**Hand-over after the customer visit: robot vacuum that also mops**

The customer is an appliance maker with its own tool room and assembly lines. It sells one machine to several brands, so the brand marking must change without new tooling, and stores want few different moving parts. It needs a round, battery-driven floor robot for flats with hard floors and low rugs. Volume is 100,000 a year.

**Size and mass**
- Runs under furniture with 90 mm of clear height.
- Rigid width at most 360 mm. Length with the mop on at most 400 mm.
- At most 2.5 kg.

**Cleaning**
- 1.5 hours a charge at a mean 20 W, from a 14.4 V battery.
- At least 0.2 m/s.
- Suction of 15 mbar. Carries 150 g of dirt and 120 g of water.
- Wipes a path at least 250 mm wide and leaves no puddle when it stops.
- Reaches dirt along skirting boards and in corners.

**Getting about**
- Crosses rug edges and door strips 8 mm high with the mop off.
- Stops at stairs.
- Notices a touch of 5 N on its front half.

**Dock (exists, can't change)**
- Two sprung contacts, 75 mm apart, meet the underside 120 mm ahead of the robot's middle. They supply 19 V at 0.6 A.
- The dock sends a 38 kHz infrared beacon.
- The adapter can also plug straight into the robot, with a 5.5 x 2.1 mm plug.

**Use and service**
- One run a day for three years, among hair, grit and damp.
- The owner empties the dirt without turning the robot over. No finger may reach the fan meanwhile.
- The owner changes battery and brushes with one cross-head screwdriver.

## Design

## What the floor asks

I budget 2.2 kg. For grip I take a lighter body, 1.8 kg without the mop: each drive wheel then carries 7.7 N. The mop's springs lift the tail a little, which leaves 6.5 N.

The hardest steady job is a wet mop on a hard floor. Drag is 4.3 N × 0.6 = 2.6 N, acceleration 2.2 kg × 0.5 m/s² = 1.1 N, and rolling about 0.5 N. That is 2.1 N a wheel, or 0.07 N m on a 32 mm radius.

## Sharing a 320 mm disc

The caster stands at the nose, then come battery, suction slot, dirt bin and fan. The drive wheels flank the slot. The centre of gravity lies 12 mm ahead of the axles, which keeps the caster loaded and leaves the tail free for the cloth.

| Choice | Taken | Rejected, and why |
|---|---|---|
| Pick-up | Slot with rubber blade | A 40 mm roller with 3 mm clearances needs 46 mm; 44 is free between the walls of battery bay and bin well |
| Battery | Four 18650 cells, two by two | Four abreast need 74 x 70 mm of floor; 44 mm is free between caster well and nozzle |
| Wheel travel | Swinging arm | In a 30 mm upright slide centred 45 mm up, 3.4 N of traction makes a couple of 5.1 N; friction of 0.3 × 10.2 = 3.1 N eats the spring force |
| Finding the way | Bumper and infrared eyes | A 20 mm laser turret makes the robot 98 mm high |
| Water | Felt wicks | A pump needs a motor and contacts across a wet joint |

## Wheels that hang on their motors

The arm is the gearcase itself. The motor lies on the pivot, so its leads hardly move. The axle is 49.5 mm behind and can drop 16 mm.

An extension spring of 0.44 N/mm, stretched 14.5 mm, pulls 6.4 N on a 27 mm horn. That presses the wheel down with 3.5 N, less than the weight on it, so the arm rests on its upper stop. Traction works against this: it lifts the body from (7.7 − 3.5) × 49.5 / 34 = 6.1 N a wheel, or 4.4 N with the mop. The pivot sits only 34 mm up to keep that lever short. The controller ramps the motors at 0.5 m/s², since their peak torque would exceed the limit.

| Axis | Needs | Has |
|---|---|---|
| Wheel | 0.07 N m | 2.5 mN m × 64 × 0.73 = 0.117; rated 0.11, peak 0.4 |
| Side brush | about 0.03 N m (three tips, 0.3 N each, friction 0.5, 73 mm) | rated 0.04, at 130 rpm |
| Fan | 15 mbar | 60 mm impeller at 15,000 rpm, 12 W |

At the wheel's peak the last mesh carries 0.4 / 0.0156 = 26 N. On a 4.2 mm face of module 0.6, with a form factor of 0.33, that is about 31 MPa in the nylon pinion, where damp PA6 yields at about 45: acceptable for moments, not for running, which at 0.11 N m gives 8.5 MPa. Two bronze bushes carry the axle.

Wheel and brush drives share the motor pinion and both compound gears. Of the gears, only the last differs.

## From the skirting board to the bin

Two brushes turn inward at the nose and feed a 67 mm wide mouth. Their tips sweep 73 mm, just past the body's side. The blade behind the mouth stops what the brushes throw. A riser 9 to 10.5 mm deep, close to the mouth's own 10.5, keeps the air fast up to the bin.

The bin lifts out through a lid in the top. Eleven vanes, at most 4.7 mm apart, then guard the fan. Foam that the owner must slide past is only 2.5 mm wide.

## Wiping without a puddle

The mop plate floats on two hooks, guide tabs and a thumb latch, 1 mm down and 3.5 mm up. Its weight and two springs press it on the floor.

The tank hangs behind the tail, and covered grooves feed four wicks near the cloth's front. Water stands at most 26 mm above the floor, a head of 2.6 mbar. The filler plug's slit admits air only at 5 mbar, so water leaves only as the cloth draws it.

## Edges and furniture

Three infrared sensors look down through the front bevel. The nose one sees a stair 32 mm before the caster reaches it. From 0.25 m/s that takes 0.25² / (2 × 0.032) = 1 m/s², twice the normal ramp, and reaction time asks for more, so the controller needs a separate, harder braking command for stairs, which isn't in the model yet.

The bumper moves 4 mm and breaks a light gate at 1.5 mm. Its two springs of 0.27 N/mm, preloaded 3.5 mm, then push with 2 × 0.27 × 5 = 2.7 N. Three eyes look forward through its window, each with a beacon receiver.

## Pieces and processes

At 100,000 a year moulds suit nearly every shape. Openings are placed so that core and cavity meet in them, which avoids most slides.

| Pieces | Material | Process and what it asks |
|---|---|---|
| Chassis, shell, lid, bumper, ducts, mop plate, tank | ABS | Injection moulding; 2 to 3.3 mm walls, drafted |
| Bin and cover | Clear ABS | Injection moulding; side cores for ports and pin holes |
| Bumper window, button | PC | Injection moulding |
| Gearcases and covers | PA6-GF30 | Injection moulding; one core makes all pin and bush seats in a case |
| Gears | Acetal, PA6 | Injection moulding; unlike plastics mesh |
| Motor pinion | 42CrMo4 | Metal injection moulding, with keyed bore |
| Axle, caster stem | C10C | Cold heading; axle journals ground |
| Bushes | Sintered bronze | Pressed straight, bore sized |
| Brush hubs | PP | Moulded over bought tufts |
| Caster carrier, roller | Acetal, PA6 | Injection moulding; pin snaps in |
| Tyre, blade, plug | NR, NBR, silicone | Rubber moulding |
| Charging pads | Brass C260, nickelled | Stamping; tabs folded over the floor |
| Arm and bumper springs; mop springs | Spring steel; stainless 304 | Coiling; stainless beside the wet cloth |
| Seals, cliff panes, label, cloth | Foam, PC, PET, fabric | Die cutting from sheet |

The label sits in a recess of the battery door, so a new brand needs only a new print.

Motors, fan, pack, switches, connectors and screws are bought.

## Wires, assembly and service

The main board lies above the battery with plugs along its edges. Long leads to fan and switch panel run in slotted ribs beside the bin well. Leads to the top shell have spare loops.

Pads, caster, bumper and cliff sensors go into the chassis first. Then come brush drives, arms and their hoods; each arm spring is hooked on through a slot in the hood's roof. Duct, fan and main board follow, then the top shell with bin and lid already in it, screwed on from below. Battery, nozzle, brushes and mop come last.

The battery door and each brush have one cross-head screw. The caster's roller pulls out by hand.

## Check against the brief

| Target | Verdict |
|---|---|
| 90 mm high | Met: 78.3 mm at the button |
| 360 wide, 400 long | Met: 321 and 351 mm |
| 2.5 kg | Met on budget: 2.2 kg |
| 1.5 h at 20 W | Met: 14.4 V × 3.4 Ah / 20 W = 2.4 h with a new pack, and 1.5 h until it holds less than 61%; missed after that, when the owner must change the pack; whether it lasts three years' 1,095 runs is to be tested. Cheaper 2.6 Ah cells of the same size would miss it from 80% |
| 0.2 m/s | Met: 0.25 m/s at 75 rpm |
| 15 mbar | To be tested; impeller tip speed of 47 m/s gives an ideal 27 mbar |
| 150 g dirt | To be tested: about 0.27 litre to the brim, so lint fills it sooner |
| 120 g water | Met: just under 130 ml to the brim. A tank 2 mm lower would hold less than 118 ml; the height adds 118 × 2 / 19 = 12 ml, and stands before the lowest 2 mm of the vents' 18 |
| 250 mm wiped | Met: cloth pile 277 mm wide; its ends lie 73 mm outside the wicks, so even wetting is to be tested |
| No puddle | To be tested |
| Skirting, corners | Skirting missed: the tips pass the robot's side by 4 to 5 mm, where tufts of 71 mm would by only 2 to 3, but no sensor measures the gap to a wall beside it; a side-looking infrared sensor needs a place clear of the wheel's hood, and a window, both to be worked out. The tufts clear the tyres by 0.5 mm, so whether splayed bristles touch them is to be tested; corners missed by about 24 mm. Will the customer accept that? Tufts of 97 mm would run under the wheels |
| 8 mm edges | To be tested: a wheel needs 7.7 N × 21 mm = 0.16 N m and has 0.4 at peak, but grip must reach 0.88; short of that the tyres need wider gaps between their blocks, to hook onto the edge |
| Stairs | To be tested, with hard braking; backward, missed |
| 5 N touch | Met head-on at 2.7 N; oblique to be tested; square to the side to be tested too: the bumper swings about the far guide post, and the near gate trips at (0.27 × 5 × 117 + 0.27 × 4 × 43) / 116 = 1.8 N plus friction |
| Dock and adapter | Contacts met: pads 74.6 mm apart, 120.6 mm ahead and 16.5 mm long; a charge takes 3.4 Ah / 0.6 A = 5.7 h plus taper, soon enough for a daily run, but its 10.1 W of the dock's 11.4 asks 88% of the charger, to be tested; beacon range to be tested; adapter met by a 5.5 x 2.1 jack |
| Three years' daily use | To be tested among hair, grit and damp for 1,095 × 1.5 = 1,640 h, brushed motors first; if they wear out sooner, brushless ones must replace them |
| Emptying, finger guard | Emptying met: bin lifts out of the top. Guard met by width: eleven vanes leave (67 − 11 × 1.5) / 12 = 4.2 mm at their roots and at most 4.7 mm at their thinner tips, which stops a 12 mm test finger and a small child's, about 6 mm; seven vanes would leave 7 to 8 mm and let the child's pass. Reach and suction to be tested |
| Battery and brushes | Met: one screw each |
| Brand marking | Met: printed label |
| Few different moving parts | Partly met: the drives share three gears, and radial fingers let one brush hub serve both sides, where swept ones would need two; but left and right gearcases differ, and whether stores will stock both has to be asked |

One weak spot I can't accept: no sensor looks down at the tail, so the robot may reverse only over floor it has just crossed. Set down by hand, it has crossed none: a cliff sensor must go behind each drive wheel, outside the mop. Its place has to be worked out: the free bevel there is short, and on the left the switch panel stands over it.

Weak spots that stay open:
- The brush fingers hang 3.3 mm above the floor and the caster's carrier 5.5 mm; both rub over a door strip. While the caster stands on a strip 8 mm high, the tail touches the floor and the wheels press with only their springs' 3.5 N each. If that stalls it in the edge test, the tail's bevel must start about 15 mm further in.
- With the mop on, the tail swings 196 mm from the axle line, so the robot can't turn on the spot close to a wall. A way to back off first has to be worked out.

## Stairs behind, walls beside

The model that follows has neither the rear cliff sensors nor the side-looking one. The rear ones hold up its release, as does whatever else alters a mould: the side sensor's window, the tyres' blocks if their grip falls short, and the tail's bevel if the tail stalls the robot on a strip.

design.py (build123d, millimetres) builds the pieces and their assembly, and ends with product, the parts list, where each made piece names the folder of its shop programs. Its other words: bodies: what moves as one, the first standing still; joins: how the copies of a body hold; joints: a tree, each at 0 in the pose drawn; after: joints that move first; stops: copies that meet at the end of a range; couples: gears, screws, belts and cables; followers: pushed along until they touch; rolls: how it runs on the floor; springs: their two ends; cables: drawn only; order: each copy with the way it comes from, and how far; show: about six seconds of the product at work; along: threaded on before the wire is fixed; limbs: a latch, tab or flap that bends as part of its piece; yearly: how many are made in a year; spec: the ratings, loads, sizes and flows of such a product; turn: leaves its place by turning; drives: what moves each axis; tools: tool points with their payload. Part 1 of 4:

FILE: design.py
"""Round robot vacuum and mop. It stands on the floor with its nose toward -y; its left side is +x.

The arms are drawn at ride height, where the robot's weight (7.7 N a wheel, 6.5 with the mop) holds them on their upper
stops against their springs (3.5 N) and up to 6.1 N of traction (4.4 with the mop). The mop floats and carries its own
weight; the body's centre of gravity lies 12 mm ahead of the axles.
"""
import functools
import math

from build123d import *


SIDES = (1, -1)  # left, right
ADD, CUT, KEEP = Mode.ADD, Mode.SUBTRACT, Mode.INTERSECT

# Mouldings and their screws
WALL, THIN, RIB = 2.5, 2.0, 1.5  # shells, inner housings, ribs
DRAFT, RIB_DRAFT = 1.0, 0.6
PLAY = 0.25  # round doors and plates
SCREW_D, PILOT_D, CLEAR_D, BOSS_D = 2.6, 2.05, 2.9, 5.6
SMALL_D, SMALL_PILOT_D, SMALL_CLEAR_D = 2.2, 1.7, 2.4
PIN_D, PIN_PRESS_D, PIN_SLIP_D, PIN_RUN_D = 2.0, 1.98, 2.04, 2.15

# Body
BODY_R = 160.0
HEIGHT = 78.0
UNDER = 10.0  # floor clearance
FLOOR, CEILING = UNDER + WALL, HEIGHT - WALL
FLAT_R, BEVEL_R, LEDGE = 136.5, 147.5, 17.0
NOSE_LIP, SEAM, LAP, BROW = 18.8, 26.0, 2.0, 72.0  # heights of the chassis' lip and of the shell's seams
REAR_END = ((147.5, 7.3), (160.0, 3.3))  # the two edges of the gap beside the bumper
BUMPER_END = ((147.5, 3.0), (160.0, -3.7))
GUARD_X, GUARD_Y = 142.4, -9.0  # the wall behind that gap, clear of the bumper's swing
TOWERS = [(s * x, y) for x, y in ((51.5, -129.5), (135.0, -15.5), (92.0, 92.0)) for s in SIDES]  # the rear pair
TOWER_BORE, TOWER_D, TOWER_TOP = 6.2, 9.4, 60.0
PATCH, PATCH_DEEP = (105.0, 14.5), 0.6  # shallow fields for hook tape
STRIPE_AT, STRIPE, STRIPE_TURN = (98.0, 71.0), (8.7, 50.0), 39.0

# Bumper
BUMPER_R, BUMPER_WALL, BUMPER_LIP_R, BUMPER_TOP = 160.5, 3.3, 153.5, 71.0
STRIP_R, STRIP_Z, STRIP_T = 148.0, 19.0, 2.8
BUMP, BUMP_STOPS = 4.0, (11.0, -11.0)  # travel, and the ribs behind its upper edge
NOSE_STOPS, NOSE_STOP = (7.5, -7.5), (5.0, 14.0)  # ribs behind its lower edge, from the nose; their faces' width and their length
BROW_R = 155.5  # the deck's front half lies behind the bumper's face, even at the end of its travel
VISOR_Z, VISOR_ARC = 50.0, 104.0  # infrared window
RUB_Z, RUB_HIGH, RUB_THICK, RUB_ARC = 22.0, 7.0, 1.0, 168.0
# A knock on one flank swings the bumper about the far post, and breaks the near gate alone.
GUIDE_AT, GUIDE_PLAY = (80.0, -116.0), (0.3, 0.8)  # post in the strip's slot, and its play inboard and outboard
SWING = 1.3  # degrees at half travel, until the strip's end meets the chassis
GATE_Y, GATE_Z, GATE_EAR, GATE_TRIP = -121.0, 18.5, 6.5, 1.5
ROD_D, ROD_Z, ROD_ROOT, ROD_TIP, SEAT_Y = 3.4, 26.0, -142.3, GATE_Y - GATE_TRIP, -131.8  # spring rod and flag
BUMPER_SPRING = dict(wire=0.4, outer=5.5, active_coils=7, free_length=14.0, fitted_length=SEAT_Y - ROD_ROOT)

# Charging pads and infrared sensors
PAD_AT, PAD, PAD_T, PAD_BEND, PAD_TAB, PAD_FOLD = (37.3, -120.6), 16.5, 0.4, 0.5, 12.0, 3.0
CLIFF_TURNS = (0.0, 74.0, -74.0)  # from the nose
CLIFF_R, CLIFF_DEEP, CLIFF_LONG, CLIFF_SHORT = 139.7, 3.7, 26.0, 18.0
PANE_Z, PANE_T, HOLDER_SEAT, HOLDER_FOOT = 14.6, 1.0, 18.0, 15.0
TRAY_Z, TRAY_TOP, HOLDER_TOP, CLIFF_BOARD_R = 22.6, 24.4, 32.4, 146.0
SEPTUM, CHAMBER = 1.8, 9.4  # the wall between lamp and receiver, and how far their chambers reach from the middle
SENSOR, SMALL_BOARD_T, WIRE_PADS_IN = (22.0, 14.0), 1.2, 2.0
EYE_TURNS, EYE_R, EYE_Z = (0.0, 36.0, -36.0), 139.5, 66.0  # obstacle sensors, each with a receiver for dock and handset
EYE, EYE_HOLE_Y, EYE_LENS_X = (30.0, 22.0), 3.0, 9.5
SHADE_Y, SHADE_HIGH, SHADE_T, SHADE_LUG = (-12.5, -0.8), 9.7, 1.2, 1.5

# Caster
CASTER_Y, CASTER_WELL_R, CARRIER_R, TRAIL, POCKET_R = -116.5, 20.8, 19.8, 7.0, 19.0
ROLLER_R, ROLLER_END_R, ROLLER_W, ROLLER_PIN = 12.5, 9.5, 19.0, 28.0
CASTER_ROOF, SOCKET_TOP, STEM_D, STEM_FOOT, STEM_FLOAT = 35.0, 47.0, 5.0, 28.5, 0.5
PAWL_T, PAWL_ROOT, PAWL_BARB, PAWL_SLIT = 1.2, 18.0, 0.25, 1.1  # spring fingers that keep the roller's pin

# Battery and its door
DOOR, DOOR_Y, DOOR_SCREW_X, DOOR_EAR_D = (91.0, 39.5), -75.6, -47.0, 8.4
LABEL, LABEL_T = (62.0, 31.0), 0.2
SUNK, SUNK_D = 2.2, 5.3  # counterbores for screw heads
PACK, CELL_D = 70.0, 18.5  # four 18650 cells in their sleeve
BAY, BAY_Y, BAY_TOP = (71.4, 38.8), -75.0, 50.0  # takes a pack of 70 x 37.5
NOOK_X, NOOK_W, SOCKET_X, SOCKET, PLUG_Z = -42.6, 26.0, -39.2, (5.6, 10.0), 36.0  # the pack's plug, beside it in the bay

# Nozzle and air way
NOZZLE_W, NOZZLE_FRONT, NOZZLE_REAR, NOZZLE_R = 145.0, -47.7, -9.3, 19.0
NOZZLE_SCREWS = [(x, -14.8) for x in (-57.5, 0.0, 57.5)]
MOUTH_W, MOUTH_FRONT, MOUTH_REAR = 67.0, -38.0, -27.5
BLADE_Y, BLADE_T, BLADE_TIP, BLADE_Z = -25.6, 1.4, (40.0, -33.0), 1.0
FOOT_W, FOOT_T, FOOT_SEAT, FOOT_PEGS = 6.0, 1.2, 1.0, [(x, -22.3) for x in (-21.0, 0.0, 21.0)]  # the blade's foot, squeezed in its seat
FOOT_RIBS = (6.0, 16.0, 26.0)  # back that foot, under the air ramp
PORT_Z, PORT_TOP = 38.0, 52.0  # the bin's inlet and outlet
DUCT_EAR, DUCT_POST = (42.0, -19.0), 23.0
SEAL_T, SEAL_GAP, SEAL_LEAD = 3.0, 2.2, 1.0  # foam between the bin's well and the duct and cowl, and the bevel that passes it
FAN_Y, FAN_Z, FAN_EYE_D, IMPELLER_D = 105.0, 19.0, 34.0, 60.0
FAN_FEET, FAN_POST, GROMMET, SHOULDER = [(50.0, 86.0), (-46.0, 86.0), (-31.0, 133.0)], 21.0, 6.0, (3.8, 5.6)
COWL_R, COWL_EARS = 26.0, [(s * 36.0, 94.0) for s in SIDES]
VANES, VANE_PITCH = 11, 5.7  # keep fingers, even a small child's, from the impeller while the bin is out
VENTS, VENT_PITCH, VENT_FIRST, VENT_W, VENT_TOP = 8, 2.2, 4.5, 3.0, 44.0

# Bin, its well and the lid
WELL, WELL_Y, LEAN = (134.0, 65.0), 26.0, 2.0  # at the floor
BIN, BIN_TOP, COVER_Z = (124.0, 62.0), 66.0, 68.0
BIN_GUIDE_Y, BIN_KEY_AT, BIN_KEY_HIGH = 18.0, (-38.0, WELL_Y - 12), 6.0
CATCH_W, CATCH_Z, CATCH_OUT, CATCH_T, CATCH_TAB = 13.0, 52.0, 1.4, 1.8, 7.0
SCOOP_W, SCOOP_DEEP = 17.0, 5.0  # lets a fingertip behind each catch
BAIL_W, BAIL_LONG, BAIL_R, BAIL_T, BAIL_GRIP = 112.0, 28.0, 2.2, 3.6, 7.5
BAIL_Z = COVER_Z + THIN + BAIL_R
FILTER, FILTER_FLANGE, FILTER_WEDGE, RAIL_TOP = (106.0, 50.0, 12.0), 3.0, 0.3, 58.0
GASKET_T, GASKET_W = 2.0, 5.0
SOFT_SEAL_W = 2.5  # seals that a hand slides are narrow, in skinned polyurethane foam of 0.015 MPa at a quarter's squeeze
RECESS_W, RECESS_FRONT, RECESS_REAR, RECESS_Z = 152.0, -17.0, 72.0, 69.0
HINGE_BACK, HINGE_Z, KNUCKLE, HINGE_D, HINGE_PIN, GUSSET = 5.1, 74.0, (63.0, 73.3), 3.0, 14, 30.0
PIN_STOP = KNUCKLE[0] + 1.5  # the floor of each pin's hole
MAGNET, MAGNET_AT, MAGNET_GAP = (5.0, 2.0), (-32.0, -12.7), 0.4  # a pair keeps the lid shut when the robot is turned over
MAGNET_Z = CEILING - MAGNET[1]
HINGE_Y = RECESS_REAR - HINGE_BACK
LID_OPEN = round(2 * math.degrees(math.atan(HINGE_BACK / (HEIGHT - HINGE_Z))))

# Controls and boards
BUTTON_Y, BUTTON_D, BUTTON_STROKE, BUTTON_PLAY = -82.0, 22.0, 0.3, 0.4
KEY_BOARD, KEY_BOARD_Z, KEY_SCREW_X, KEY_PADS, TACT_HIGH = (42.0, 18.0), 66.5, 17.0, (-8.0, 6.5), 5.0
PANEL_TURN, PANEL_R, PANEL, PANEL_Z = 115.0, 153.5, (44.0, 28.4), 19.5
ROCKER_AT, JACK_AT = (-6.0, 3.0), (12.0, 3.0)
BOARD, BOARD_Y, BOARD_Z, BOARD_T = (112.0, 74.0), -83.0, 59.0, 1.6
BOARD_SCREWS = [(s * x, y) for x, y in ((32.0, -64.0), (15.0, -105.0)) for s in SIDES]
# Headers: ways, the board's edge and the place along it. Plugs that are alike carry the same rails on the same pins
HEADERS = {
    "pads": (2, "front", 0), "battery": (3, "rear", 4), "panel": (4, "rear", 26),
    "left brush": (2, "left", -99), "right brush": (2, "right", -99), "fan": (3, "rear", -31),
    "left gate": (4, "front", 32), "right gate": (4, "front", -32), "button": (4, "rear", -17),
    "nose cliff": (4, "front", 14), "left cliff": (4, "left", -88), "right cliff": (4, "right", -88),
    "middle eye": (5, "front", -14), "left eye": (5, "left", -110), "right eye": (5, "right", -110),
    "left wheel": (7, "rear", 45), "right wheel": (7, "rear", -45),
}
POWER_HEADERS = {"pads": "Pad header", "battery": "Battery header", "panel": "Switch header"}
SIGNAL_WAYS = (2, 3, 4, 5, 7)
SERIES = {"PH": (2.0, 6.3, 4.8), "XH": (2.5, 9.2, 6.1)}  # JST: pitch, from the mouth to the pins, height
FINE_D, CORE_D, POWER_D, WIRE_PITCH = 0.9, 1.1, 1.4, 3.6  # AWG 28, 26 and 22, and their solder pads
COLOURS = ("red", "yellow", "blue", "white", "green", "orange")  # and black for the last way
PLUG_OUT, WIRE_Z = 1.7, BOARD_Z + BOARD_T + 2.4
LOOP_Z = 71.5  # the spare length of the button's and side eyes' leads lies under the deck
COMB_X, COMB_Y, COMB_Z, COMB_SLOT = (76.0, 82.0), (4.0, 40.0), 33.0, 3.8  # slotted ribs that hold the long leads

# Gears: teeth, module, profile shift. The wheel drives and the brush drives share all but the last wheel.
PINION, WHEEL_48, PINION_13 = (12, 0.5, 0.3), (48, 0.5, -0.3), (13, 0.6, 0.3)
AXLE_GEAR, BRUSH_GEAR = (52, 0.6, -0.3), (40, 0.6, -0.3)
BACKLASH, GEAR_BORE = 0.05, 2.08  # off each tooth; on the pins
STAGE = (PINION[0] + WHEEL_48[0]) * PINION[1] / 2
WHEEL_STAGE, BRUSH_STAGE = ((PINION_13[0] + g[0]) * g[1] / 2 for g in (AXLE_GEAR, BRUSH_GEAR))
# Depths in a gearbox, from the motor's face
LAYER_1, LAYER_2, LAYER_3 = (2.7, 5.7), (6.3, 9.5), (10.1, 14.3)
CASE_SEAM, CASE_DEEP = 10.5, 17.0
GEAR_PIN, PIN_FEET = 14.0, (1.1, 1.9)  # the pins stand in blind holes at both ends

# Wheels and their arms
WHEEL_X, WHEEL_R, TYRE_W, RIM_R, BLOCKS, TREAD = 100.0, 32.0, 16.0, 27.0, 40, 1.5
RIM_KEYS, RIM_KEY = 6, (3.0, 1.0)  # ribs on the rim that drive the tyre: width and height
WELL_IN, WELL_STEP, WELL_OUT = 89.5, 110.0, 128.0  # the wheel well across
WELL_FRONT, WELL_SHORT, WELL_REAR = -46.5, 16.0, 29.0
CASE_X, NOSE_R, TAIL_R = 109.5, 15.5, 22.0
PIVOT_Y, PIVOT_Z = -56.0, 34.0  # low, so that traction has little lever on the arm
WELL_LAND = 0.9  # the well's front edge is bevelled inside down to this
ARM = 2 * STAGE + WHEEL_STAGE
ARM_TILT = math.degrees(math.asin((PIVOT_Z - WHEEL_R) / ARM))
AXLE_Y = PIVOT_Y + ARM * math.cos(math.radians(ARM_TILT))
EDGE = (WELL_FRONT - PIVOT_Y, PIVOT_Z - UNDER - WELL_LAND)  # the case drops until it lies on the well's front edge
DROP = round(math.degrees(math.acos(NOSE_R / math.hypot(*EDGE)) - math.atan2(*EDGE) - math.asin((TAIL_R - NOSE_R) / ARM)) - ARM_TILT, 1)
CASE_SCREWS = [(-10.5, 0.0), (33.0, 16.2), (33.0, -16.2)]
BEAD_D, BEAD_OUT = 3.6, 3.4  # the case bulges over its two side screws
MOTOR_D, MOTOR_LONG, MOTOR_HOLES, SLEEVE_R, SLEEVE_LONG, STUB_D = 24.4, 30.8, 17.0, 14.3, 22.5, 6.0  # size 370
AXLE_D, AXLE_END_D, AXLE_HEX, COLLAR = 5.0, 4.6, 6.0, (5.2, 11.8)
BUSH_D, BUSH_LONG, HUB_SEAT = 8.0, 4.0, (-4.0, 3.0)
HORN, HORN_BACK, HORN_FRONT, HORN_T = 27.0, 3.0, 4.0, 3.0
SPRING_X, HOOK_Y = CASE_X + CASE_SEAM - HORN_T / 2, 17.0
# Its lengths count from the horn's back to the bar's front, which its eyes reach round
ARM_SPRING = dict(wire=0.8, outer=6.5, active_coils=50, free_length=55.5, fitted_length=HOOK_Y - PIVOT_Y - HORN_BACK)
HOOD_X, HOOD_Y, HOOD_Z, HOOD_TOP = (87.5, 130.0), (-75.3, 31.3), 22.0, 68.5
HOOD_EARS, HOOD_EAR_T, SPIGOT = [(83.3, -20.0), (114.0, -79.5), (120.0, 35.5)], 3.6, (4.4, 1.2)
# A finger on the horn presses the drop switch in the last 4 degrees: 2 of its 3 mm, where it switches at 1
DROP_SWITCH, DROP_PEGS, DROP_STROKE, DROP_PRESSED, PLUNGER_OUT = (12.8, 6.5, 5.8), 6.5, 3.0, 2.0, 3.5
TRIP, TRIP_R, TRIP_END = (-2.2, HORN + 1.9), 0.9, -3.0  # the finger's rounded tip, and how far it reaches inward
TRIP_REACH = PIVOT_Y + TRIP[0] * math.cos(math.radians(DROP)) + TRIP[1] * math.sin(math.radians(DROP)) + TRIP_R
DROP_AT = (108.4, TRIP_REACH - DROP_PRESSED + PLUNGER_OUT + DROP_SWITCH[1] / 2, PIVOT_Z + HORN)

# Side brushes
BRUSH_AT, DISH_R, DISH_FLAT_R, DISH_Z = (92.0, -93.0), 32.0, 27.0, 14.0
BRUSH_TURNS = {1: 171.0, -1: 180.0}
HUB_D, HUB_Z, HUB_TOP, FINGER, FINGER_W = 22.0, 4.6, 11.0, 25.5, 5.6
TUFT_ROOT, TUFT_TIP, TUFT_D, TUFT_FAN, TUFT_Z = 13.0, 73.0, 3.0, (7.5, 2.4), 8.6  # longer tufts would touch the tyres
FINGER_HIGH, RAKE = 4.8, 11.0  # the fingers dip from the hub's rim, so that the floor bends the tips up by 4 to 5 mm
GEARBOX_R, GEARBOX_Z, GEARBOX_EARS = 15.4, 39.0, [(26.0, s * 19.5) for s in SIDES]
NECK_D, NECK_Z, SPINDLE_D, SQUARE = 11.0, 12.0, 7.0, 4.8
FLAT_MOTOR_D, FLAT_MOTOR_LONG, FLAT_MOTOR_HOLES = 32.0, 19.5, 20.0  # size 500

# Mop
MOP_FRONT, MOP_BAND, MOP_TONGUE, MOP_WING, MOP_TIP_X, MOP_R = 9.5, 28.5, 87.5, (120.0, 81.0), 143.0, 189.0
BINDING_W, HEM_W = 3.5, 7.5
CLOTH_T, TAPE, TAPE_SUNK = 3.0, (40.0, 14.0, 1.0), 0.8
PLATE_Z, PLATE_TOP = CLOTH_T, CLOTH_T + THIN
TAPES = [(s * x, y) for x, y in ((46.0, 23.5), (104.0, 116.0), (24.0, 146.0)) for s in SIDES]
TANK_R, TANK_TOP, FILLER_AT, FILLER_D = 162.0, 28.0, (-32.0, 172.0), 12.0
# Covered grooves lead the water to four wicks at the front of the cloth
WICK_Y, WICK_D, WICK_HIGH, GROOVE_X, GROOVE, GROOVE_LID = 39.0, 6.0, 3.0, 52.0, (5.0, 0.8), (12.0, 1.4)
WICKS = [(s * x, WICK_Y) for x in (22.0, 66.0) for s in SIDES]
# The mop floats on two hooks, two guide tabs and a thumb latch; its weight and two springs press it down with 3 to 4 N
MOP_DROOP, MOP_RISE = 1.0, 3.5
MOP_HOOK_AT, MOP_HOOK, MOP_TOE = (78.0, 22.0), (9.0, 2.6), 4.0
MOP_TAB_AT, MOP_TAB, MOP_TAB_TOP = (62.0, 108.0), (2.2, 9.0), 15.0
LATCH_Y, LATCH_W, LATCH_T, LATCH_Z, LATCH_TOP, LATCH_BITE, LATCH_ROOM = 164.5, 14.0, 1.8, 19.0, 36.0, 1.3, 5.5
MOP_SPRING_AT, MOP_CUP_TOP = (78.0, 58.0), 17.0
MOP_SPRING = dict(wire=0.35, outer=5.8, active_coils=7, free_length=18.0, fitted_length=MOP_CUP_TOP - PLATE_TOP)
MOP_PEG_D = MOP_SPRING["outer"] - 2 * MOP_SPRING["wire"] + 0.4  # opens the spring's end coil, which so stays on when the mop is off


def slope(degrees):
    return math.tan(math.radians(degrees))


def around(turn):
    """The frame whose -y points outward, so many degrees from the nose toward the left."""
    return Rot(Z=turn)


# Outlines

def disc(d, at=(0, 0)):
    with BuildSketch() as sketch:
        with Locations(at):
            Circle(d / 2)
    return sketch.sketch


def oblong(w, h, at=(0, 0), r=0, turn=0):
    with BuildSketch() as sketch:
        with Locations(at):
            RectangleRounded(w, h, r, rotation=turn) if r else Rectangle(w, h, rotation=turn)
    return sketch.sketch


def between(x0, x1, y0, y1, r=0):
    return oblong(abs(x1 - x0), abs(y1 - y0), ((x0 + x1) / 2, (y0 + y1) / 2), r)


def figure(*corners):
    """A polygon; a corner's third number is its radius."""
    points = [c[:2] for c in corners]
    clockwise = sum(a[0] * b[1] - a[1] * b[0] for a, b in zip(points, points[1:] + points[:1])) < 0
    with BuildSketch() as sketch:
        Polygon(*(points[::-1] if clockwise else points), align=None)
        for x, y, r in (c for c in corners if len(c) == 3):
            fillet(sketch.vertices().sort_by_distance((x, y, 0))[0], r)
    return sketch.sketch


def both_sides(*half):
    """A polygon that is symmetric about y, from the corners of its left half."""
    return figure(*half, *[(-c[0], *c[1:]) for c in half[::-1] if c[0]])


def pear(r0, r1, long):
    """Two circles, at the origin and so far along x, with their tangents."""
    sin = (r0 - r1) / long
    cos = math.sqrt(1 - sin * sin)
    with BuildSketch() as sketch:
        with BuildLine():
            ThreePointArc((r0 * sin, r0 * cos), (-r0, 0), (r0 * sin, -r0 * cos))
            Line((r0 * sin, -r0 * cos), (long + r1 * sin, -r1 * cos))
            ThreePointArc((long + r1 * sin, -r1 * cos), (long + r1, 0), (long + r1 * sin, r1 * cos))
            Line((long + r1 * sin, r1 * cos), (r0 * sin, r0 * cos))
        make_face()
    return sketch.sketch


def hexagon(flats):
    with BuildSketch() as sketch:
        RegularPolygon(flats / 2, 6, major_radius=False)
    return sketch.sketch


def keyed(d):
    """A motor's shaft with its flat."""
    return disc(d) & between(-d, d, -d, d / 2 - 0.4)


def toothed(gear, gap_first=False):
    """Involute teeth of 20 degrees; a tooth, or a gap, lies on +x."""
    count, module, shift = gear
    pitch, pressure = count * module / 2, math.radians(20)
    base, root, tip = pitch * math.cos(pressure), pitch - module * (1.25 - shift), pitch + module * (1 + shift)
    involute = lambda a: math.tan(a) - a
    half = lambda r: (math.pi / 2 + 2 * shift * math.tan(pressure) - BACKLASH / module) / count + involute(pressure) - involute(math.acos(min(base / r, 1)))
    radii = (root, (2 * max(root, base) + tip) / 3, tip)
    flanks = []
    for k in range(count):
        middle = 2 * math.pi * (k + gap_first / 2) / count
        for side, run in ((-1, radii), (1, radii[::-1])):
            flanks.append([(r * math.cos(middle + side * half(r)), r * math.sin(middle + side * half(r))) for r in run])
    with BuildSketch() as sketch:
        with BuildLine():
            add([e for a, b in zip(flanks, flanks[1:] + flanks[:1]) for e in (Edge.make_three_point_arc(*a), Edge.make_line(a[-1], b[0]))])
        make_face()
    return sketch.sketch


# Features

def drafted(outline, z0, z1, lean=0.0):
    """The outline at z0, drawn up or down to z1; its walls lean in on the way."""
    way = math.copysign(1, z1 - z0)
    with BuildPart() as body:
        extrude(Pos(Z=z0) * outline, amount=abs(z1 - z0), dir=(0, 0, way))
        if lean:
            draft([f for f in body.faces() if abs(f.normal_at().Z) < 0.5], Plane.XY.offset(z0), way * lean)
    return body.part


def prism(outline, z0, z1, lean=0.0, mode=ADD, at=Location()):
    add(at * drafted(outline, z0, z1, lean), mode=mode)


def across(profile, x0, x1, mode=ADD):
    """A profile in y and z, drawn along x."""
    extrude(Plane.YZ.offset(x0) * profile, amount=abs(x1 - x0), dir=(math.copysign(1, x1 - x0), 0, 0), mode=mode)


def along(profile, y0, y1, mode=ADD):
    """A profile in x and z, drawn along y."""
    extrude(Plane.XZ.offset(-y0) * profile, amount=abs(y1 - y0), dir=(0, math.copysign(1, y1 - y0), 0), mode=mode)


def turned(*corners, arc=360.0):
    """A profile in radius and z, turned about z; an arc is centred on the nose."""
    with BuildPart() as body:
        revolve(Rot(Z=-90 - arc / 2) * (Plane.XZ * figure(*corners)), Axis.Z, arc)
    return body.part


def lathe(*corners, at=(0, 0), mode=ADD, arc=360.0):
    add(Pos(*at) * turned(*corners, arc=arc), mode=mode)


def bore(d, z0, z1, at=(0, 0), lead=0.0):
    """A hole from z0 to z1, with a lead-in at z0."""
    mouth = [(d / 2 + lead, z0), (d / 2, z0 + math.copysign(lead, z1 - z0))] if lead else [(d / 2, z0)]
    lathe((0, z0), *mouth, (d / 2, z1), (0, z1), at=at, mode=CUT)


def side_bore(d, x0, x1, at, lead):
    """A hole along x, at a y and z, with a lead-in at x0."""
    r, way = d / 2, math.copysign(lead, x1 - x0)
    add(Pos(0, *at) * Rot(Y=90) * turned((0, x0), (r + lead, x0), (r, x0 + way), (r, x1), (0, x1)), mode=CUT)


def post(at, root, tip, d=BOSS_D):
    """A drafted round post, d across at its tip."""
    prism(disc(d + 2 * abs(tip - root) * slope(RIB_DRAFT), at), root, tip, RIB_DRAFT)


def boss(at, root, tip, floor, d=BOSS_D, pilot=PILOT_D):
    """A post with the pilot hole for a tapping screw."""
    post(at, root, tip, d)
    bore(pilot, tip, floor, at, 0.3)


def shaped(outline, z0, z1, lean, profile):
    """A drafted prism, trimmed to a profile in y and z."""
    with BuildPart() as body:
        prism(outline, z0, z1, lean)
        across(profile, -2 * BODY_R, 2 * BODY_R, KEEP)
    return body.part


def on_line(line, x):
    (x0, y0), (x1, y1) = line
    return x, y0 + (y1 - y0) * (x - x0) / (x1 - x0)


def ahead_of(line, inner=BEVEL_R - 7):
    """All that lies ahead of a slanted end and of its mirror image."""
    return both_sides((BODY_R + 10, -BODY_R - 10), on_line(line, BODY_R + 10), on_line(line, inner))


def behind(line, inner=BEVEL_R - 7):
    return both_sides((BODY_R + 10, BODY_R + 10), on_line(line, BODY_R + 10), on_line(line, inner))


def flipped(s, shape):
    """A left-hand feature, or its mirror image on the right."""
    return shape if s > 0 else shape.mirror(Plane.YZ)


# Chassis

def door_outline(more=0.0):
    with BuildSketch() as sketch:
        add(oblong(DOOR[0] + 2 * more, DOOR[1] + 2 * more, (0, DOOR_Y), 2 + more))
        add(disc(DOOR_EAR_D + 2 * more, (DOOR_SCREW_X, DOOR_Y)))
        add(disc(2 * (CASTER_WELL_R + 1.7 - more), (0, CASTER_Y)), mode=CUT)
    return sketch.sketch


def nozzle_outline(more=0.0):
    x = NOZZLE_W / 2 + more
    return both_sides((x, NOZZLE_FRONT - more, NOZZLE_R + more), (x, NOZZLE_REAR + more, 0.6 + more))


def cliff_outline(less=0.0):
    x = CLIFF_LONG / 2 - less
    return both_sides((x, -CLIFF_R - less, 0.8 - less), (x - 0.6, -CLIFF_R - 1.6), (CLIFF_SHORT / 2 - less / 2, less - CLIFF_R - CLIFF_DEEP, 2))


def end_wall(guard=WALL):
    """The wall that closes the rear half at the left gap and runs on behind the bumper's end."""
    (x0, y0), (x1, y1) = on_line(REAR_END, GUARD_X + guard), on_line(REAR_END, BODY_R - 1.6)
    return figure((GUARD_X, GUARD_Y), (x0, GUARD_Y), (x0, y0), (x1, y1), (x1, y1 + WALL), (GUARD_X, y0 + WALL + 0.8))


def well_outline(z, more=0.0, size=WELL):
    grown = 2 * ((z - FLOOR) * slope(LEAN) + more)
    return oblong(size[0] + grown, size[1] + grown, (0, WELL_Y), 5 + grown / 2)


def well_side(z, more=0.0, size=WELL):
    """How far the front or rear wall stands from the well's middle."""
    return size[1] / 2 + (z - FLOOR) * slope(LEAN) + more


def gearbox_place(s):
    """x points from the brush to the robot's middle, z down from the motor's face."""
    return Location(Plane((s * BRUSH_AT[0], BRUSH_AT[1], GEARBOX_Z), (-s, 0, 0), (0, 0, -1)))


def gearbox_ears(s):
    return [(s * (BRUSH_AT[0] - u), BRUSH_AT[1] + v) for u, v in GEARBOX_EARS]


@functools.cache
def pan_room():
    """The room above the floor, which rises over the brushes' dishes."""
    with BuildPart() as room:
        lathe((0, FLOOR), (FLAT_R - 0.7, FLOOR), (BEVEL_R - 1.8, NOSE_LIP), (BEVEL_R - 1.8, HEIGHT), (0, HEIGHT))
        for s in SIDES:
            lathe((0, FLOOR), (DISH_R + 0.9, FLOOR), (DISH_FLAT_R + 0.9, DISH_Z + WALL, 3), (0, DISH_Z + WALL), at=(s * BRUSH_AT[0], BRUSH_AT[1]), mode=CUT)
    return room.part


@functools.cache
def rear_rim():
    with BuildPart() as rim:
        inner, middle = BODY_R - WALL, BODY_R - WALL / 2 - 0.1
        lathe((BEVEL_R - 2.5, LEDGE), (BODY_R + 0.1, LEDGE, 1.6), (BODY_R, SEAM), (middle, SEAM), (middle, SEAM + LAP),
              (inner, SEAM + LAP), (inner - 0.2, LEDGE + WALL), (BEVEL_R - 0.7, LEDGE + WALL), (BEVEL_R - 2.5, LEDGE + 1.3))
        prism(behind(REAR_END), LEDGE, SEAM + LAP, RIB_DRAFT, KEEP)
        for s in SIDES:
            add(flipped(s, drafted(end_wall(THIN), LEDGE + 0.5, SEAM, RIB_DRAFT)))
            add(flipped(s, drafted(end_wall(THIN) & disc(2 * (BEVEL_R - 1.8)), LEDGE - 0.8, LEDGE + 0.5)))
        lug = figure((BODY_R - 1.5, LEDGE), (LATCH_Y - 1.2, LEDGE), (LATCH_Y - 0.15, LATCH_Z - 0.6), (LATCH_Y - 0.15, LATCH_Z), (BODY_R - 1.5, LATCH_Z))
        across(lug, -LATCH_W / 2 - 1, LATCH_W / 2 + 1)  # the mop's latch hooks over it
    return rim.part


@functools.cache
def wheel_coaming():
    """The low wall round the left wheel well, with the saddles that close the hood's forks"""
    (x0, x1), (y0, y1) = HOOD_X, HOOD_Y
    with BuildPart() as wall:
        prism(figure((x0 - 0.2, y0 - 0.2, 3), (x1 + 0.2, y0 - 0.2, 13), (x1 + 0.2, y1 + 0.2, 3), (x0 - 0.2, y1 + 0.2, 3)), UNDER + 1, HOOD_Z, RIB_DRAFT)
        prism(between(x1 - 1, TOWERS[2][0] - 3, TOWERS[2][1] - 3.4, TOWERS[2][1] + 3.4), UNDER + 1, HOOD_Z, RIB_DRAFT)
        prism(figure((x0 + 1.7, y0 + 1.7, 1.2), (x1 - 1.7, y0 + 1.7, 11.2), (x1 - 1.7, y1 - 1.7, 0.6), (x0 + 1.7, y1 - 1.7, 0.6)), HOOD_Z, UNDER, RIB_DRAFT, CUT)
        prism(between(x0 - 0.08, x0 + 1.7, PIVOT_Y - SLEEVE_R + 0.2, PIVOT_Y + SLEEVE_R - 0.2), HOOD_Z, PIVOT_Z - 8, RIB_DRAFT)
        across(disc(2 * SLEEVE_R + 0.3, (PIVOT_Y, PIVOT_Z)), x0 - 1, x0 + 3, CUT)
        prism(between(x1 - 1.7, x1 + 0.08, PIVOT_Y - STUB_D / 2, PIVOT_Y + STUB_D / 2), HOOD_Z, PIVOT_Z - STUB_D / 2 - 0.15, RIB_DRAFT)
    return wall.part


@functools.cache
def chassis_hollows():
    """What is cored from below: the caster's well, the battery's bay, the room under the air ramp, the screw towers and the cups of the mop's springs."""
    ramp_end, cup = WELL_Y - well_side(PORT_Z, 3), MOP_SPRING["outer"] / 2 + 0.5
    ramp = figure((MOUTH_REAR + 3, UNDER), (MOUTH_REAR + 3, UNDER + 4.6), (ramp_end, PORT_Z - 3), (ramp_end, UNDER))
    with BuildPart() as under_ramp:
        add(shaped(between(-MOUTH_W / 2 + THIN, MOUTH_W / 2 - THIN, MOUTH_REAR, ramp_end - 0.3), UNDER, PORT_Z, RIB_DRAFT, ramp))
        prism(disc(BOSS_D + 0.6, NOZZLE_SCREWS[1]), PORT_Z, UNDER + 3.8, RIB_DRAFT, CUT)
        for x in (s * x for x in FOOT_RIBS for s in SIDES):
            prism(between(x - 0.9, x + 0.9, MOUTH_REAR, BLADE_Y + FOOT_W + 0.5), PORT_Z - 10, UNDER + THIN, RIB_DRAFT, CUT)
    return [
        Pos(0, CASTER_Y) * turned((0, UNDER), (CASTER_WELL_R, UNDER), (CASTER_WELL_R - 0.3, CASTER_ROOF, 2), (0, CASTER_ROOF)),
        drafted(oblong(*BAY, (0, BAY_Y), 1), UNDER, BAY_TOP, RIB_DRAFT),
        drafted(between(NOOK_X, 2 - BAY[0] / 2, BAY_Y - NOOK_W / 2, BAY_Y + NOOK_W / 2, 1), UNDER, BAY_TOP, RIB_DRAFT),
        under_ramp.part,
        *[drafted(disc(3.2, at), CASTER_ROOF - 1, BAY_TOP, RIB_DRAFT) for at in BOARD_SCREWS if at[1] < BAY_Y],
        *[drafted(disc(TOWER_BORE, at), UNDER, TOWER_TOP - THIN, 0.55) for at in TOWERS],
        *[Pos(s * MOP_SPRING_AT[0], MOP_SPRING_AT[1]) * turned((0, UNDER), (cup + 1, UNDER), (cup + 0.1, UNDER + 1.2), (cup, MOP_CUP_TOP), (0, MOP_CUP_TOP)) for s in SIDES],
    ]


def cliff_holes():
    return [around(turn) * drafted(cliff_outline(), TRAY_Z, UNDER, DRAFT) for turn in CLIFF_TURNS]


def make_chassis():
    root, plate_top = UNDER + 1, UNDER + THIN + WALL
    with BuildPart() as chassis:
        # The pan: flat, a bevel and the nose's lip
        pan = ((0, UNDER), (FLAT_R, UNDER, 6), (BEVEL_R, LEDGE))
        lathe(*pan, (BEVEL_R, NOSE_LIP), (0, NOSE_LIP))
        add(pan_room(), mode=CUT)

        # Caster well, battery bay and the main board's bosses
        lathe((0, root), (CASTER_WELL_R + 2, root), (CASTER_WELL_R + 1.7, CASTER_ROOF + THIN, 3), (0, CASTER_ROOF + THIN), at=(0, CASTER_Y))
        post((0, CASTER_Y), CASTER_ROOF, SOCKET_TOP, STEM_D + 2 * THIN)
        prism(between(DOOR_SCREW_X - 6.5, DOOR[0] / 2 - 5, DOOR_Y - DOOR[1] / 2 - 2.2, DOOR_Y + DOOR[1] / 2 + 2.2, 3), root, plate_top, 3)
        for s in SIDES:
            prism(oblong(12, 12, (DOOR[0] / 2 - 3.5, DOOR_Y + s * (DOOR[1] / 2 - 3.8)), 2), root, plate_top, 3)
        prism(oblong(BAY[0] + 2 * THIN, BAY[1] + 2 * THIN, (0, BAY_Y), 1 + THIN), root, BAY_TOP + THIN, RIB_DRAFT)
        prism(between(NOOK_X - THIN, 2 - BAY[0] / 2, BAY_Y - NOOK_W / 2 - THIN, BAY_Y + NOOK_W / 2 + THIN, 3), root, BAY_TOP + THIN, RIB_DRAFT)
        prism(between(DOOR_SCREW_X, NOOK_X - 1, DOOR_Y - 1.5, DOOR_Y + 1.5), plate_top, plate_top + 7.5, RIB_DRAFT)
        for at in BOARD_SCREWS:
            roof = BAY_TOP if at[1] > BAY_Y else CASTER_ROOF
            boss(at, roof + 1, BOARD_Z, BAY_TOP + RIB)

        # The nozzle's ledge, the air ramp and the lower half of the bin's well
        prism(nozzle_outline(WALL), root, plate_top)
        ramp_end = WELL_Y - well_side(PORT_Z, 1.5)
        ramp = figure((MOUTH_REAR, root), (MOUTH_REAR, plate_top), (ramp_end - 1, PORT_Z), (ramp_end + 1, PORT_Z), (ramp_end + 1, root))
        add(shaped(between(-MOUTH_W / 2, MOUTH_W / 2, MOUTH_FRONT, 0), root, PORT_Z, RIB_DRAFT, ramp))
        prism(well_outline(PORT_Z, THIN + 0.3), root, PORT_Z, RIB_DRAFT)
        prism(well_outline(PORT_Z), PORT_Z, FLOOR, LEAN, CUT)

        # Steep ribs lead the bin home, and a key off the middle lets it seat one way round only
        foot, head = BIN[0] / 2 + 0.3, WELL[0] / 2 + (PORT_Z - FLOOR) * slope(LEAN)
        for s in SIDES:
            for y in (WELL_Y - BIN_GUIDE_Y, WELL_Y + BIN_GUIDE_Y):
                with BuildPart(mode=Mode.PRIVATE) as guide:
                    prism(between(foot - 1, head + 2, y - 1, y + 1), root, PORT_Z, RIB_DRAFT)
                    along(figure((foot, root), (foot, FLOOR + 1), (head + 0.3, PORT_Z - 1), (head + 0.3, root)), y - 2, y + 2, KEEP)
                add(flipped(s, guide.part))
        prism(oblong(6, 2.2, BIN_KEY_AT, 1), FLOOR - 0.5, FLOOR + BIN_KEY_HIGH, 3)

        # Pads on which the cliff sensors stand
        for turn in CLIFF_TURNS:
            for s in SIDES:
                prism(between(s * (CLIFF_LONG / 2 - 2), s * (HOLDER_FOOT + 0.4), -CLIFF_R - 3.1, -CLIFF_R - 0.7), FLOOR + 1.5, HOLDER_SEAT, DRAFT, at=around(turn))

        # Two ribs from the caster's well stop the bumper's strip short of the nose's cliff holder
        face, (wide, long) = STRIP_R + (STRIP_Z - root) * slope(RIB_DRAFT), NOSE_STOP
        tee = both_sides((wide / 2, -BODY_R), (wide / 2, RIB - face), (RIB / 2, RIB - face), (RIB / 2, long - face)) & disc(2 * face)
        for turn in NOSE_STOPS:
            prism(tee, root, STRIP_Z + STRIP_T + 0.5, RIB_DRAFT, at=Pos(0, BUMP) * around(turn))

        # Screw seats of the door and the nozzle plate
        for at in [(DOOR_SCREW_X, DOOR_Y), NOZZLE_SCREWS[0], NOZZLE_SCREWS[2]]:
            prism(disc(12.2, at), root, plate_top + 1.4, 3)
            post(at, plate_top, plate_top + 8)

        # Towers for the top shell, and posts for all that is screwed down inside
        for at in TOWERS:
            prism(disc(TOWER_D, at), root, TOWER_TOP, 0.55)
        for at in FAN_FEET:
            boss(at, root, FAN_POST, FLOOR + 1.5)
        for s in SIDES:
            add(flipped(s, wheel_coaming()))
            for x, y in HOOD_EARS:
                post((s * x, y), root, HOOD_Z, BOSS_D + 0.6)
                boss((s * x, y), HOOD_Z, HOOD_Z + SPIGOT[1], DISH_Z + 1.4 if y < PIVOT_Y else FLOOR, SPIGOT[0])
            for at in gearbox_ears(s):
                boss(at, root, GEARBOX_Z - CASE_SEAM - THIN, DISH_Z)
            boss((s * DUCT_EAR[0], DUCT_EAR[1]), root, DUCT_POST, plate_top)

            # The bumper's guide post, its spring's seat and the light gate's stand
            x, y = s * GUIDE_AT[0], GUIDE_AT[1]
            prism(oblong(11, RIB, (x, y)), DISH_Z + 1, NOSE_LIP)
            boss((x, y), DISH_Z + 1, STRIP_Z + STRIP_T + 0.3, DISH_Z + 1.8)
            x = s * PAD_AT[0]
            prism(between(x - 5, x + 5, SEAT_Y - 0.16, SEAT_Y + 2.2), root, ROD_Z + 3.5, RIB_DRAFT)
            prism(oblong(ROD_D + 1.2, 6, (x, SEAT_Y)), ROD_Z + 3.5, ROD_Z - ROD_D / 2 - 0.2, DRAFT, CUT)
            prism(oblong(8, RIB, (x, GATE_Y)), root, GATE_Z, RIB_DRAFT)
            boss((x, GATE_Y + GATE_EAR), root, GATE_Z, FLOOR, 4.6, SMALL_PILOT_D)

            # The cup of the mop's spring, and the combs for the long leads
            post((s * MOP_SPRING_AT[0], MOP_SPRING_AT[1]), root, MOP_CUP_TOP + THIN, MOP_SPRING["outer"] + 1 + 2 * THIN)
            for y in COMB_Y:
                prism(between(s * (head + 1), s * (COMB_X[1] + 4), y - 1, y + 1), root, PORT_Z - 0.5, RIB_DRAFT)
                for x in COMB_X:
                    prism(oblong(COMB_SLOT + 0.2, 4, (s * x, y)), PORT_Z, COMB_Z - 1, DRAFT, CUT)
        lathe(*pan, (BEVEL_R, HEIGHT), (0, HEIGHT), mode=KEEP)

        # The rear ledge and rim, with the slotted posts of the switch panel
        add(rear_rim())
        for s in SIDES:
            x = s * PANEL[0] / 2
            prism(between(x - s * 2, x + s * 2, -PANEL_R - 1.7, -PANEL_R + 4.4), LEDGE + 1, PANEL_Z + 14, RIB_DRAFT, at=around(PANEL_TURN))
        prism(between(-PANEL[0] / 2 - 0.3, PANEL[0] / 2 + 0.3, -PANEL_R - 0.25, -PANEL_R + THIN + 0.25), PANEL_Z + 14, PANEL_Z, RIB_DRAFT, CUT, around(PANEL_TURN))

        # The underside: dishes, wells, recesses and windows
        add(chassis_hollows(), mode=CUT)
        for s in SIDES:
            at = (s * BRUSH_AT[0], BRUSH_AT[1])
            lathe((0, UNDER - 1), (DISH_R + 1.25, UNDER - 1), (DISH_FLAT_R, DISH_Z, 5), (0, DISH_Z), at=at, mode=CUT)
            lathe((HUB_D / 2 + 0.7, DISH_Z + 1), (HUB_D / 2 + 0.8, HUB_TOP + 0.4), (HUB_D / 2 + 2, HUB_TOP + 0.4), (HUB_D / 2 + 2.2, DISH_Z + 1), at=at)
            bore(NECK_D + 0.5, DISH_Z + WALL, DISH_Z, at, 0.5)
            well = figure((WELL_IN, WELL_FRONT), (WELL_OUT, WELL_FRONT), (WELL_OUT, WELL_SHORT), (WELL_STEP, WELL_SHORT), (WELL_STEP, WELL_REAR), (WELL_IN, WELL_REAR))
            add(flipped(s, drafted(well, UNDER, FLOOR + 0.5)), mode=CUT)
            across(figure((WELL_FRONT, UNDER + WELL_LAND), (WELL_FRONT, FLOOR + 0.4), (WELL_FRONT - 5, FLOOR + 0.4)), s * (CASE_X - 1), s * WELL_OUT, CUT)
            x, y = s * MOP_HOOK_AT[0], MOP_HOOK_AT[1]  # slots for the mop's hook and guide tab
            prism(between(x - MOP_HOOK[0] / 2 - 0.4, x + MOP_HOOK[0] / 2 + 0.4, y - MOP_HOOK[1] / 2 - 0.4, y + MOP_HOOK[1] / 2 + MOP_TOE + 1), UNDER, FLOOR, mode=CUT)
            prism(oblong(MOP_TAB[0] + 0.8, MOP_TAB[1] + 0.5, (s * MOP_TAB_AT[0], MOP_TAB_AT[1])), UNDER, FLOOR, mode=CUT)
            prism(oblong(PAD + 0.6, PAD + 0.6, (s * PAD_AT[0], PAD_AT[1]), 2.4), UNDER, UNDER + PAD_T, mode=CUT)
            for side in SIDES:
                prism(oblong(1.3, PAD_TAB + 0.4, (s * PAD_AT[0] + side * (PAD / 2 - 0.4), PAD_AT[1])), UNDER, FLOOR, mode=CUT)
            prism(oblong(*STRIPE, (s * STRIPE_AT[0], STRIPE_AT[1]), turn=s * STRIPE_TURN), UNDER, UNDER + PATCH_DEEP, mode=CUT)
        prism(oblong(*PATCH), UNDER, UNDER + PATCH_DEEP, mode=CUT)
        add(cliff_holes(), mode=CUT)
        prism(door_outline(PLAY), UNDER, UNDER + THIN, mode=CUT)
        prism(between(DOOR[0] / 2 - 5, DOOR[0] / 2 + PLAY, DOOR_Y - 10.2, DOOR_Y + 10.2), UNDER, FLOOR, mode=CUT)
        prism(nozzle_outline(PLAY), UNDER, UNDER + THIN, mode=CUT)
        prism(between(-MOUTH_W / 2, MOUTH_W / 2, MOUTH_FRONT, MOUTH_REAR), UNDER, plate_top, mode=CUT)
        for at in [(DOOR_SCREW_X, DOOR_Y), *NOZZLE_SCREWS]:
            bore(DOOR_EAR_D + 0.3, UNDER + THIN - 0.5, UNDER + 3.8, at)
            bore(PILOT_D, UNDER + 3.8, plate_top + 8, at, 0.3)
        for at in TOWERS:
            bore(CLEAR_D, TOWER_TOP - THIN, TOWER_TOP, at)
        bore(STEM_D + 0.2, SOCKET_TOP, CASTER_ROOF, (0, CASTER_Y), 0.4)
        prism(oblong(SOCKET[0] + 0.2, SOCKET[1] + 0.2, (SOCKET_X, BAY_Y)), BAY_TOP, BAY_TOP + THIN, mode=CUT)
    return chassis.part


def make_battery_door():
    at = (DOOR_SCREW_X, DOOR_Y)
    with BuildPart() as door:
        prism(door_outline(), UNDER, UNDER + THIN)
        prism(disc(DOOR_EAR_D - 0.2, at), UNDER + THIN, UNDER + 3.8)
        for s in SIDES:  # ribs under the cells' flanks keep it flat
            prism(oblong(BAY[0] - 5.4, 1.3, (0, BAY_Y + s * (BAY[1] / 2 - 1.2))), UNDER + THIN, UNDER + THIN + 3.8, RIB_DRAFT)
        x = DOOR[0] / 2  # the tongue hooks over the floor
        along(figure((x - 3.2, UNDER + 1), (x - 1.2, UNDER + 1), (x - 1.2, FLOOR + 0.1), (x + 2, FLOOR + 0.1), (x + 2, FLOOR + 1.2), (x - 3, FLOOR + 1.8)), DOOR_Y - 10, DOOR_Y + 10)
        prism(between(x - 1.2, x + 1, DOOR_Y - 10, DOOR_Y + 10), UNDER, FLOOR + 0.1, mode=CUT)
        prism(oblong(LABEL[0] + 0.6, LABEL[1] + 0.6, (0, DOOR_Y + 0.6), 0.8), UNDER, UNDER + LABEL_T, mode=CUT)
        bore(SUNK_D, UNDER, UNDER + SUNK, at)
        bore(CLEAR_D, UNDER, UNDER + 3.8, at)
    return door.part


def make_label():
    with BuildPart() as label:
        prism(oblong(*LABEL, r=0.5), 0, LABEL_T)
    return label.part


def blade_outline(more=0.0):
    half, (x, y) = BLADE_T / 2 + more, BLADE_TIP
    corner = MOUTH_W / 2 + 1.4
    return both_sides((corner - 0.5 * half, BLADE_Y - half), (x - 0.8 * half, y - 0.6 * half - more), (x + 0.8 * half, y + 0.6 * half - more), (corner + 0.5 * half, BLADE_Y + half))


def blade_foot(more=0.0):
    return between(-MOUTH_W / 2 - more, MOUTH_W / 2 + more, BLADE_Y, BLADE_Y + FOOT_W + more)


def make_nozzle_plate():
    """The blade is its mouth's rear wall."""
    top = UNDER + THIN
    with BuildPart() as plate:
        prism(nozzle_outline(), UNDER, top)
        for at in NOZZLE_SCREWS:
            prism(disc(DOOR_EAR_D - 0.2, at), top, UNDER + 3.8)
            bore(SUNK_D, UNDER, UNDER + SUNK, at)
            bore(CLEAR_D, UNDER, UNDER + 3.8, at)
        prism(between(-MOUTH_W / 2, MOUTH_W / 2, MOUTH_FRONT, BLADE_Y, 0.5), UNDER, top, mode=CUT)
        prism(blade_outline(0.05), UNDER, top, mode=CUT)
        prism(blade_foot(0.3), top, top - FOOT_SEAT, mode=CUT)
        for at in FOOT_PEGS:
            prism(disc(2.2, at), top - FOOT_SEAT, top - 0.1)
    return plate.part


def make_blade():
    seat = UNDER + THIN - FOOT_SEAT
    with BuildPart() as blade:
        prism(blade_outline(), seat + FOOT_T, UNDER)
        prism(blade_outline(), UNDER, BLADE_Z, DRAFT)
        prism(blade_foot(), seat + FOOT_T, seat)  # pegged to the plate, and clamped against the chassis' ribs
        for at in FOOT_PEGS:
            bore(2.2, seat, seat + FOOT_T, at)
    return blade.part


def pad_plate():
    return oblong(PAD - 2 * (PAD_BEND + PAD_T), PAD, r=1.3)


def make_charging_pad(folded=True):
    """Its two tabs pass through the floor and are folded down on it."""
    out, x, top = PAD_BEND + PAD_T, PAD / 2, WALL + PAD_T
    tall = top - out + math.pi / 2 * (PAD_BEND + PAD_T / 2) + PAD_FOLD - out
    end = [(x, top, out), (x - PAD_FOLD, top), (x - PAD_FOLD, WALL), (x - PAD_T, WALL, PAD_BEND)] if folded else [(x, tall), (x - PAD_T, tall)]
    with BuildPart() as pad:
        prism(pad_plate(), 0, PAD_T)
        along(both_sides((x, 0, out), *end, (x - PAD_T, PAD_T, PAD_BEND)), -PAD_TAB / 2, PAD_TAB / 2)
    return pad.part


def make_cliff_window():
    """A thin, level pane that keeps dust out of the holder."""
    with BuildPart() as window:
        prism(cliff_outline(0.25), PANE_Z, PANE_Z + PANE_T)
    return window.part


def cliff_chambers():
    face = SMALL_BOARD_T - CLIFF_BOARD_R
    return [drafted(between(s * SEPTUM / 2, s * CHAMBER, face - 0.3, -CLIFF_R - 1.1), HOLDER_TOP, PANE_Z + PANE_T, RIB_DRAFT) for s in SIDES]

def make_cliff_holder():
    """Black: lamp and receiver look down their own chambers, which are parted right down to the pane"""
    x, back = SENSOR[0] / 2, -CLIFF_BOARD_R
    with BuildPart() as holder:
        prism(cliff_outline(0.1), TRAY_Z, PANE_Z + PANE_T, DRAFT)
        prism(between(-CLIFF_LONG / 2, CLIFF_LONG / 2, back - 1.7, 0.1 - CLIFF_R, 0.8), TRAY_Z, HOLDER_TOP, RIB_DRAFT)
        for s in SIDES:  # feet, which stand on the chassis' pads
            prism(between(s * (CHAMBER + 0.6), s * HOLDER_FOOT, -CLIFF_R - 2.9, -CLIFF_R - 0.8), TRAY_Z, HOLDER_SEAT, DRAFT)
        add(cliff_chambers(), mode=CUT)
        prism(between(-x - 0.2, x + 0.2, back - 0.15, back + SMALL_BOARD_T + 0.15), HOLDER_TOP, TRAY_TOP, RIB_DRAFT, CUT)
        prism(between(1 - x, x - 1, back - 3, back + 0.5), HOLDER_TOP, TRAY_TOP, RIB_DRAFT, CUT)
    return holder.part


def shade_chambers():
    x, y = EYE[0] / 2 - SHADE_T, SHADE_Y[1] - SHADE_T
    inner = 2 * EYE_LENS_X - x
    spans = ((-x, -inner), (SHADE_T - inner, inner - SHADE_T), (inner, x))
    return [drafted(between(*span, SHADE_Y[0] - 1, y), 0, SHADE_HIGH - SHADE_T, RIB_DRAFT) for span in spans]


def make_eye_shade():
    with BuildPart() as shade:
        prism(between(-EYE[0] / 2, EYE[0] / 2, *SHADE_Y), 0, SHADE_HIGH, RIB_DRAFT)
        prism(between(-4, 4, SHADE_Y[1] - 1, EYE_HOLE_Y + 3.5, 0.8), 0, SHADE_LUG)
        add(shade_chambers(), mode=CUT)
        bore(SMALL_CLEAR_D, 0, SHADE_LUG, (0, EYE_HOLE_Y))
    return shade.part


# Bumper

def bumper_wall(z):
    """Inner and outer radius at a height."""
    lean = (z - STRIP_Z) * slope(0.55)
    return BUMPER_R - BUMPER_WALL + lean, BUMPER_R - lean


def visor_profile(play=0.0):
    (inner, outer), (top_inner, top_outer) = bumper_wall(VISOR_Z + LAP), bumper_wall(BUMPER_TOP)
    middle = (inner + outer) / 2 - play / 20
    return [(middle, VISOR_Z), (outer + play, VISOR_Z), (outer + play, VISOR_Z + LAP), (top_outer + play, BUMPER_TOP),
            (top_inner - play, BUMPER_TOP), (inner - play, VISOR_Z + LAP), (middle, VISOR_Z + LAP)]


def visor_sector():
    return both_sides((0, 0), (BODY_R * 1.1 * slope(VISOR_ARC / 2), -BODY_R * 1.1))


def make_bumper():
    (inner, outer), (top_inner, top_outer) = bumper_wall(STRIP_Z), bumper_wall(BUMPER_TOP)
    with BuildPart() as bumper:
        lathe((BUMPER_LIP_R, LEDGE), (outer, LEDGE, 1.8), (outer, STRIP_Z), (top_outer, BUMPER_TOP), (top_inner, BUMPER_TOP), (inner, STRIP_Z), (BUMPER_LIP_R, STRIP_Z), arc=200)
        prism(ahead_of(BUMPER_END), LEDGE, BUMPER_TOP, RIB_DRAFT, KEEP)
        add(turned(*visor_profile(1), arc=200) & drafted(visor_sector(), BUMPER_TOP, VISOR_Z, RIB_DRAFT), mode=CUT)
    return bumper.part


def make_bumper_window():
    with BuildPart() as window:
        lathe(*visor_profile(), arc=200)
        prism(Pos(0, -0.35) * visor_sector(), VISOR_Z, BUMPER_TOP, RIB_DRAFT, KEEP)
    return window.part


def make_rub_strip():
    low, high = bumper_wall(RUB_Z)[1], bumper_wall(RUB_Z + RUB_HIGH)[1]
    with BuildPart() as strip:
        lathe((low, RUB_Z), (low + RUB_THICK, RUB_Z), (high + RUB_THICK, RUB_Z + RUB_HIGH), (high, RUB_Z + RUB_HIGH), arc=RUB_ARC)
    return strip.part


def make_rim_strip():
    top, outer = STRIP_Z + STRIP_T, BUMPER_R - BUMPER_WALL - 0.1
    inboard, outboard = GUIDE_PLAY
    with BuildPart() as strip:
        # Its inner edge is bevelled, to ride up on the chassis' lip
        lathe((STRIP_R + 1.5, STRIP_Z), (outer, STRIP_Z), (outer, top), (STRIP_R, top), (STRIP_R, STRIP_Z + 0.8), arc=200)
        prism(ahead_of(BUMPER_END), STRIP_Z, top, mode=KEEP)
        # Tongues with the guide slots, and lugs that ride on that lip
        for s in SIDES:
            x, y = s * GUIDE_AT[0], GUIDE_AT[1]
            tongue = figure((x - s * 17, y - 21), (x - s * 6, y - 4, 10), (x - s * 6, y + 5.3, 2), (x + s * 6, y + 5.3, 2), (x + s * 6, y - 2), (x + s * 14, y - 2), (x + s * 6, y - 13))
            prism(tongue, STRIP_Z, top)
            prism(between(s * (STRIP_R - 5.5), s * (STRIP_R + 2), -23, -16, 1), STRIP_Z, top)
            prism(between(s * PAD_AT[0] - 4.5, s * PAD_AT[0] + 4.5, ROD_ROOT - 5, ROD_ROOT - 0.2), STRIP_Z, top)
            prism(oblong(BOSS_D + inboard + outboard, BOSS_D + BUMP + 0.05, (x + s * (outboard - inboard) / 2, y - BUMP / 2), BOSS_D / 2 - 0.3), STRIP_Z, top, mode=CUT)
        for s in SIDES:  # each tongue's end passes under a gearbox, and a scallop clears the corner of the wheel well
            prism(oblong(14, 4, (s * GUIDE_AT[0], GUIDE_AT[1] + 4.8)), top, STRIP_Z + THIN, mode=CUT)
            prism(disc(34, (s * (HOOD_X[1] - 13), HOOD_Y[0] + 12)), STRIP_Z, top, mode=CUT)
        # Each rod carries a spring, and its tip breaks a light gate
        for s in SIDES:
            x = s * PAD_AT[0]
            seat = figure((ROD_ROOT - 5, top), (ROD_ROOT - 0.2, top), (ROD_ROOT, ROD_Z), (ROD_ROOT - 0.1, ROD_Z + 3.5), (ROD_ROOT - 2.2, ROD_Z + 3.5))
            add(shaped(oblong(8, 14, (x, ROD_ROOT)), top, ROD_Z + 4, DRAFT, seat))
            along(disc(ROD_D, (x, ROD_Z)), ROD_ROOT - 1, ROD_TIP)
    return strip.part


# Top shell and lid

def recess_outline(more=0.0):
    x = RECESS_W / 2 + more
    return both_sides((x, RECESS_FRONT - more, 12 + more), (x, RECESS_REAR + more, 0.6 + max(more, 0)))


def finger_bay(more=0.0):
    return oblong(34 + 2 * more, 22 + 2 * more, (0, RECESS_FRONT), 10 + more)


def shell_recesses():
    return [drafted(recess_outline(), HEIGHT, RECESS_Z, RIB_DRAFT), drafted(finger_bay(), HEIGHT, RECESS_Z, DRAFT), drafted(well_outline(RECESS_Z), RECESS_Z, PORT_Z, LEAN)]


def pin_slots():
    """Forks under the deck, in which the lid's pins turn."""
    half = HINGE_D / 2 + 0.18
    return [drafted(between(s * (RECESS_W / 2 - 0.4), s * (RECESS_W / 2 + 4), HINGE_Y - half, HINGE_Y + half), RECESS_Z - WALL, HINGE_Z + HINGE_D / 2 + 0.1, RIB_DRAFT) for s in SIDES]


def vent_slots():
    slot = drafted(oblong(VENT_W, 12, (0, -BODY_R)), SEAM, VENT_TOP, DRAFT)
    return [around(180 + s * (VENT_FIRST + k * VENT_PITCH)) * slot for s in SIDES for k in range(VENTS)]
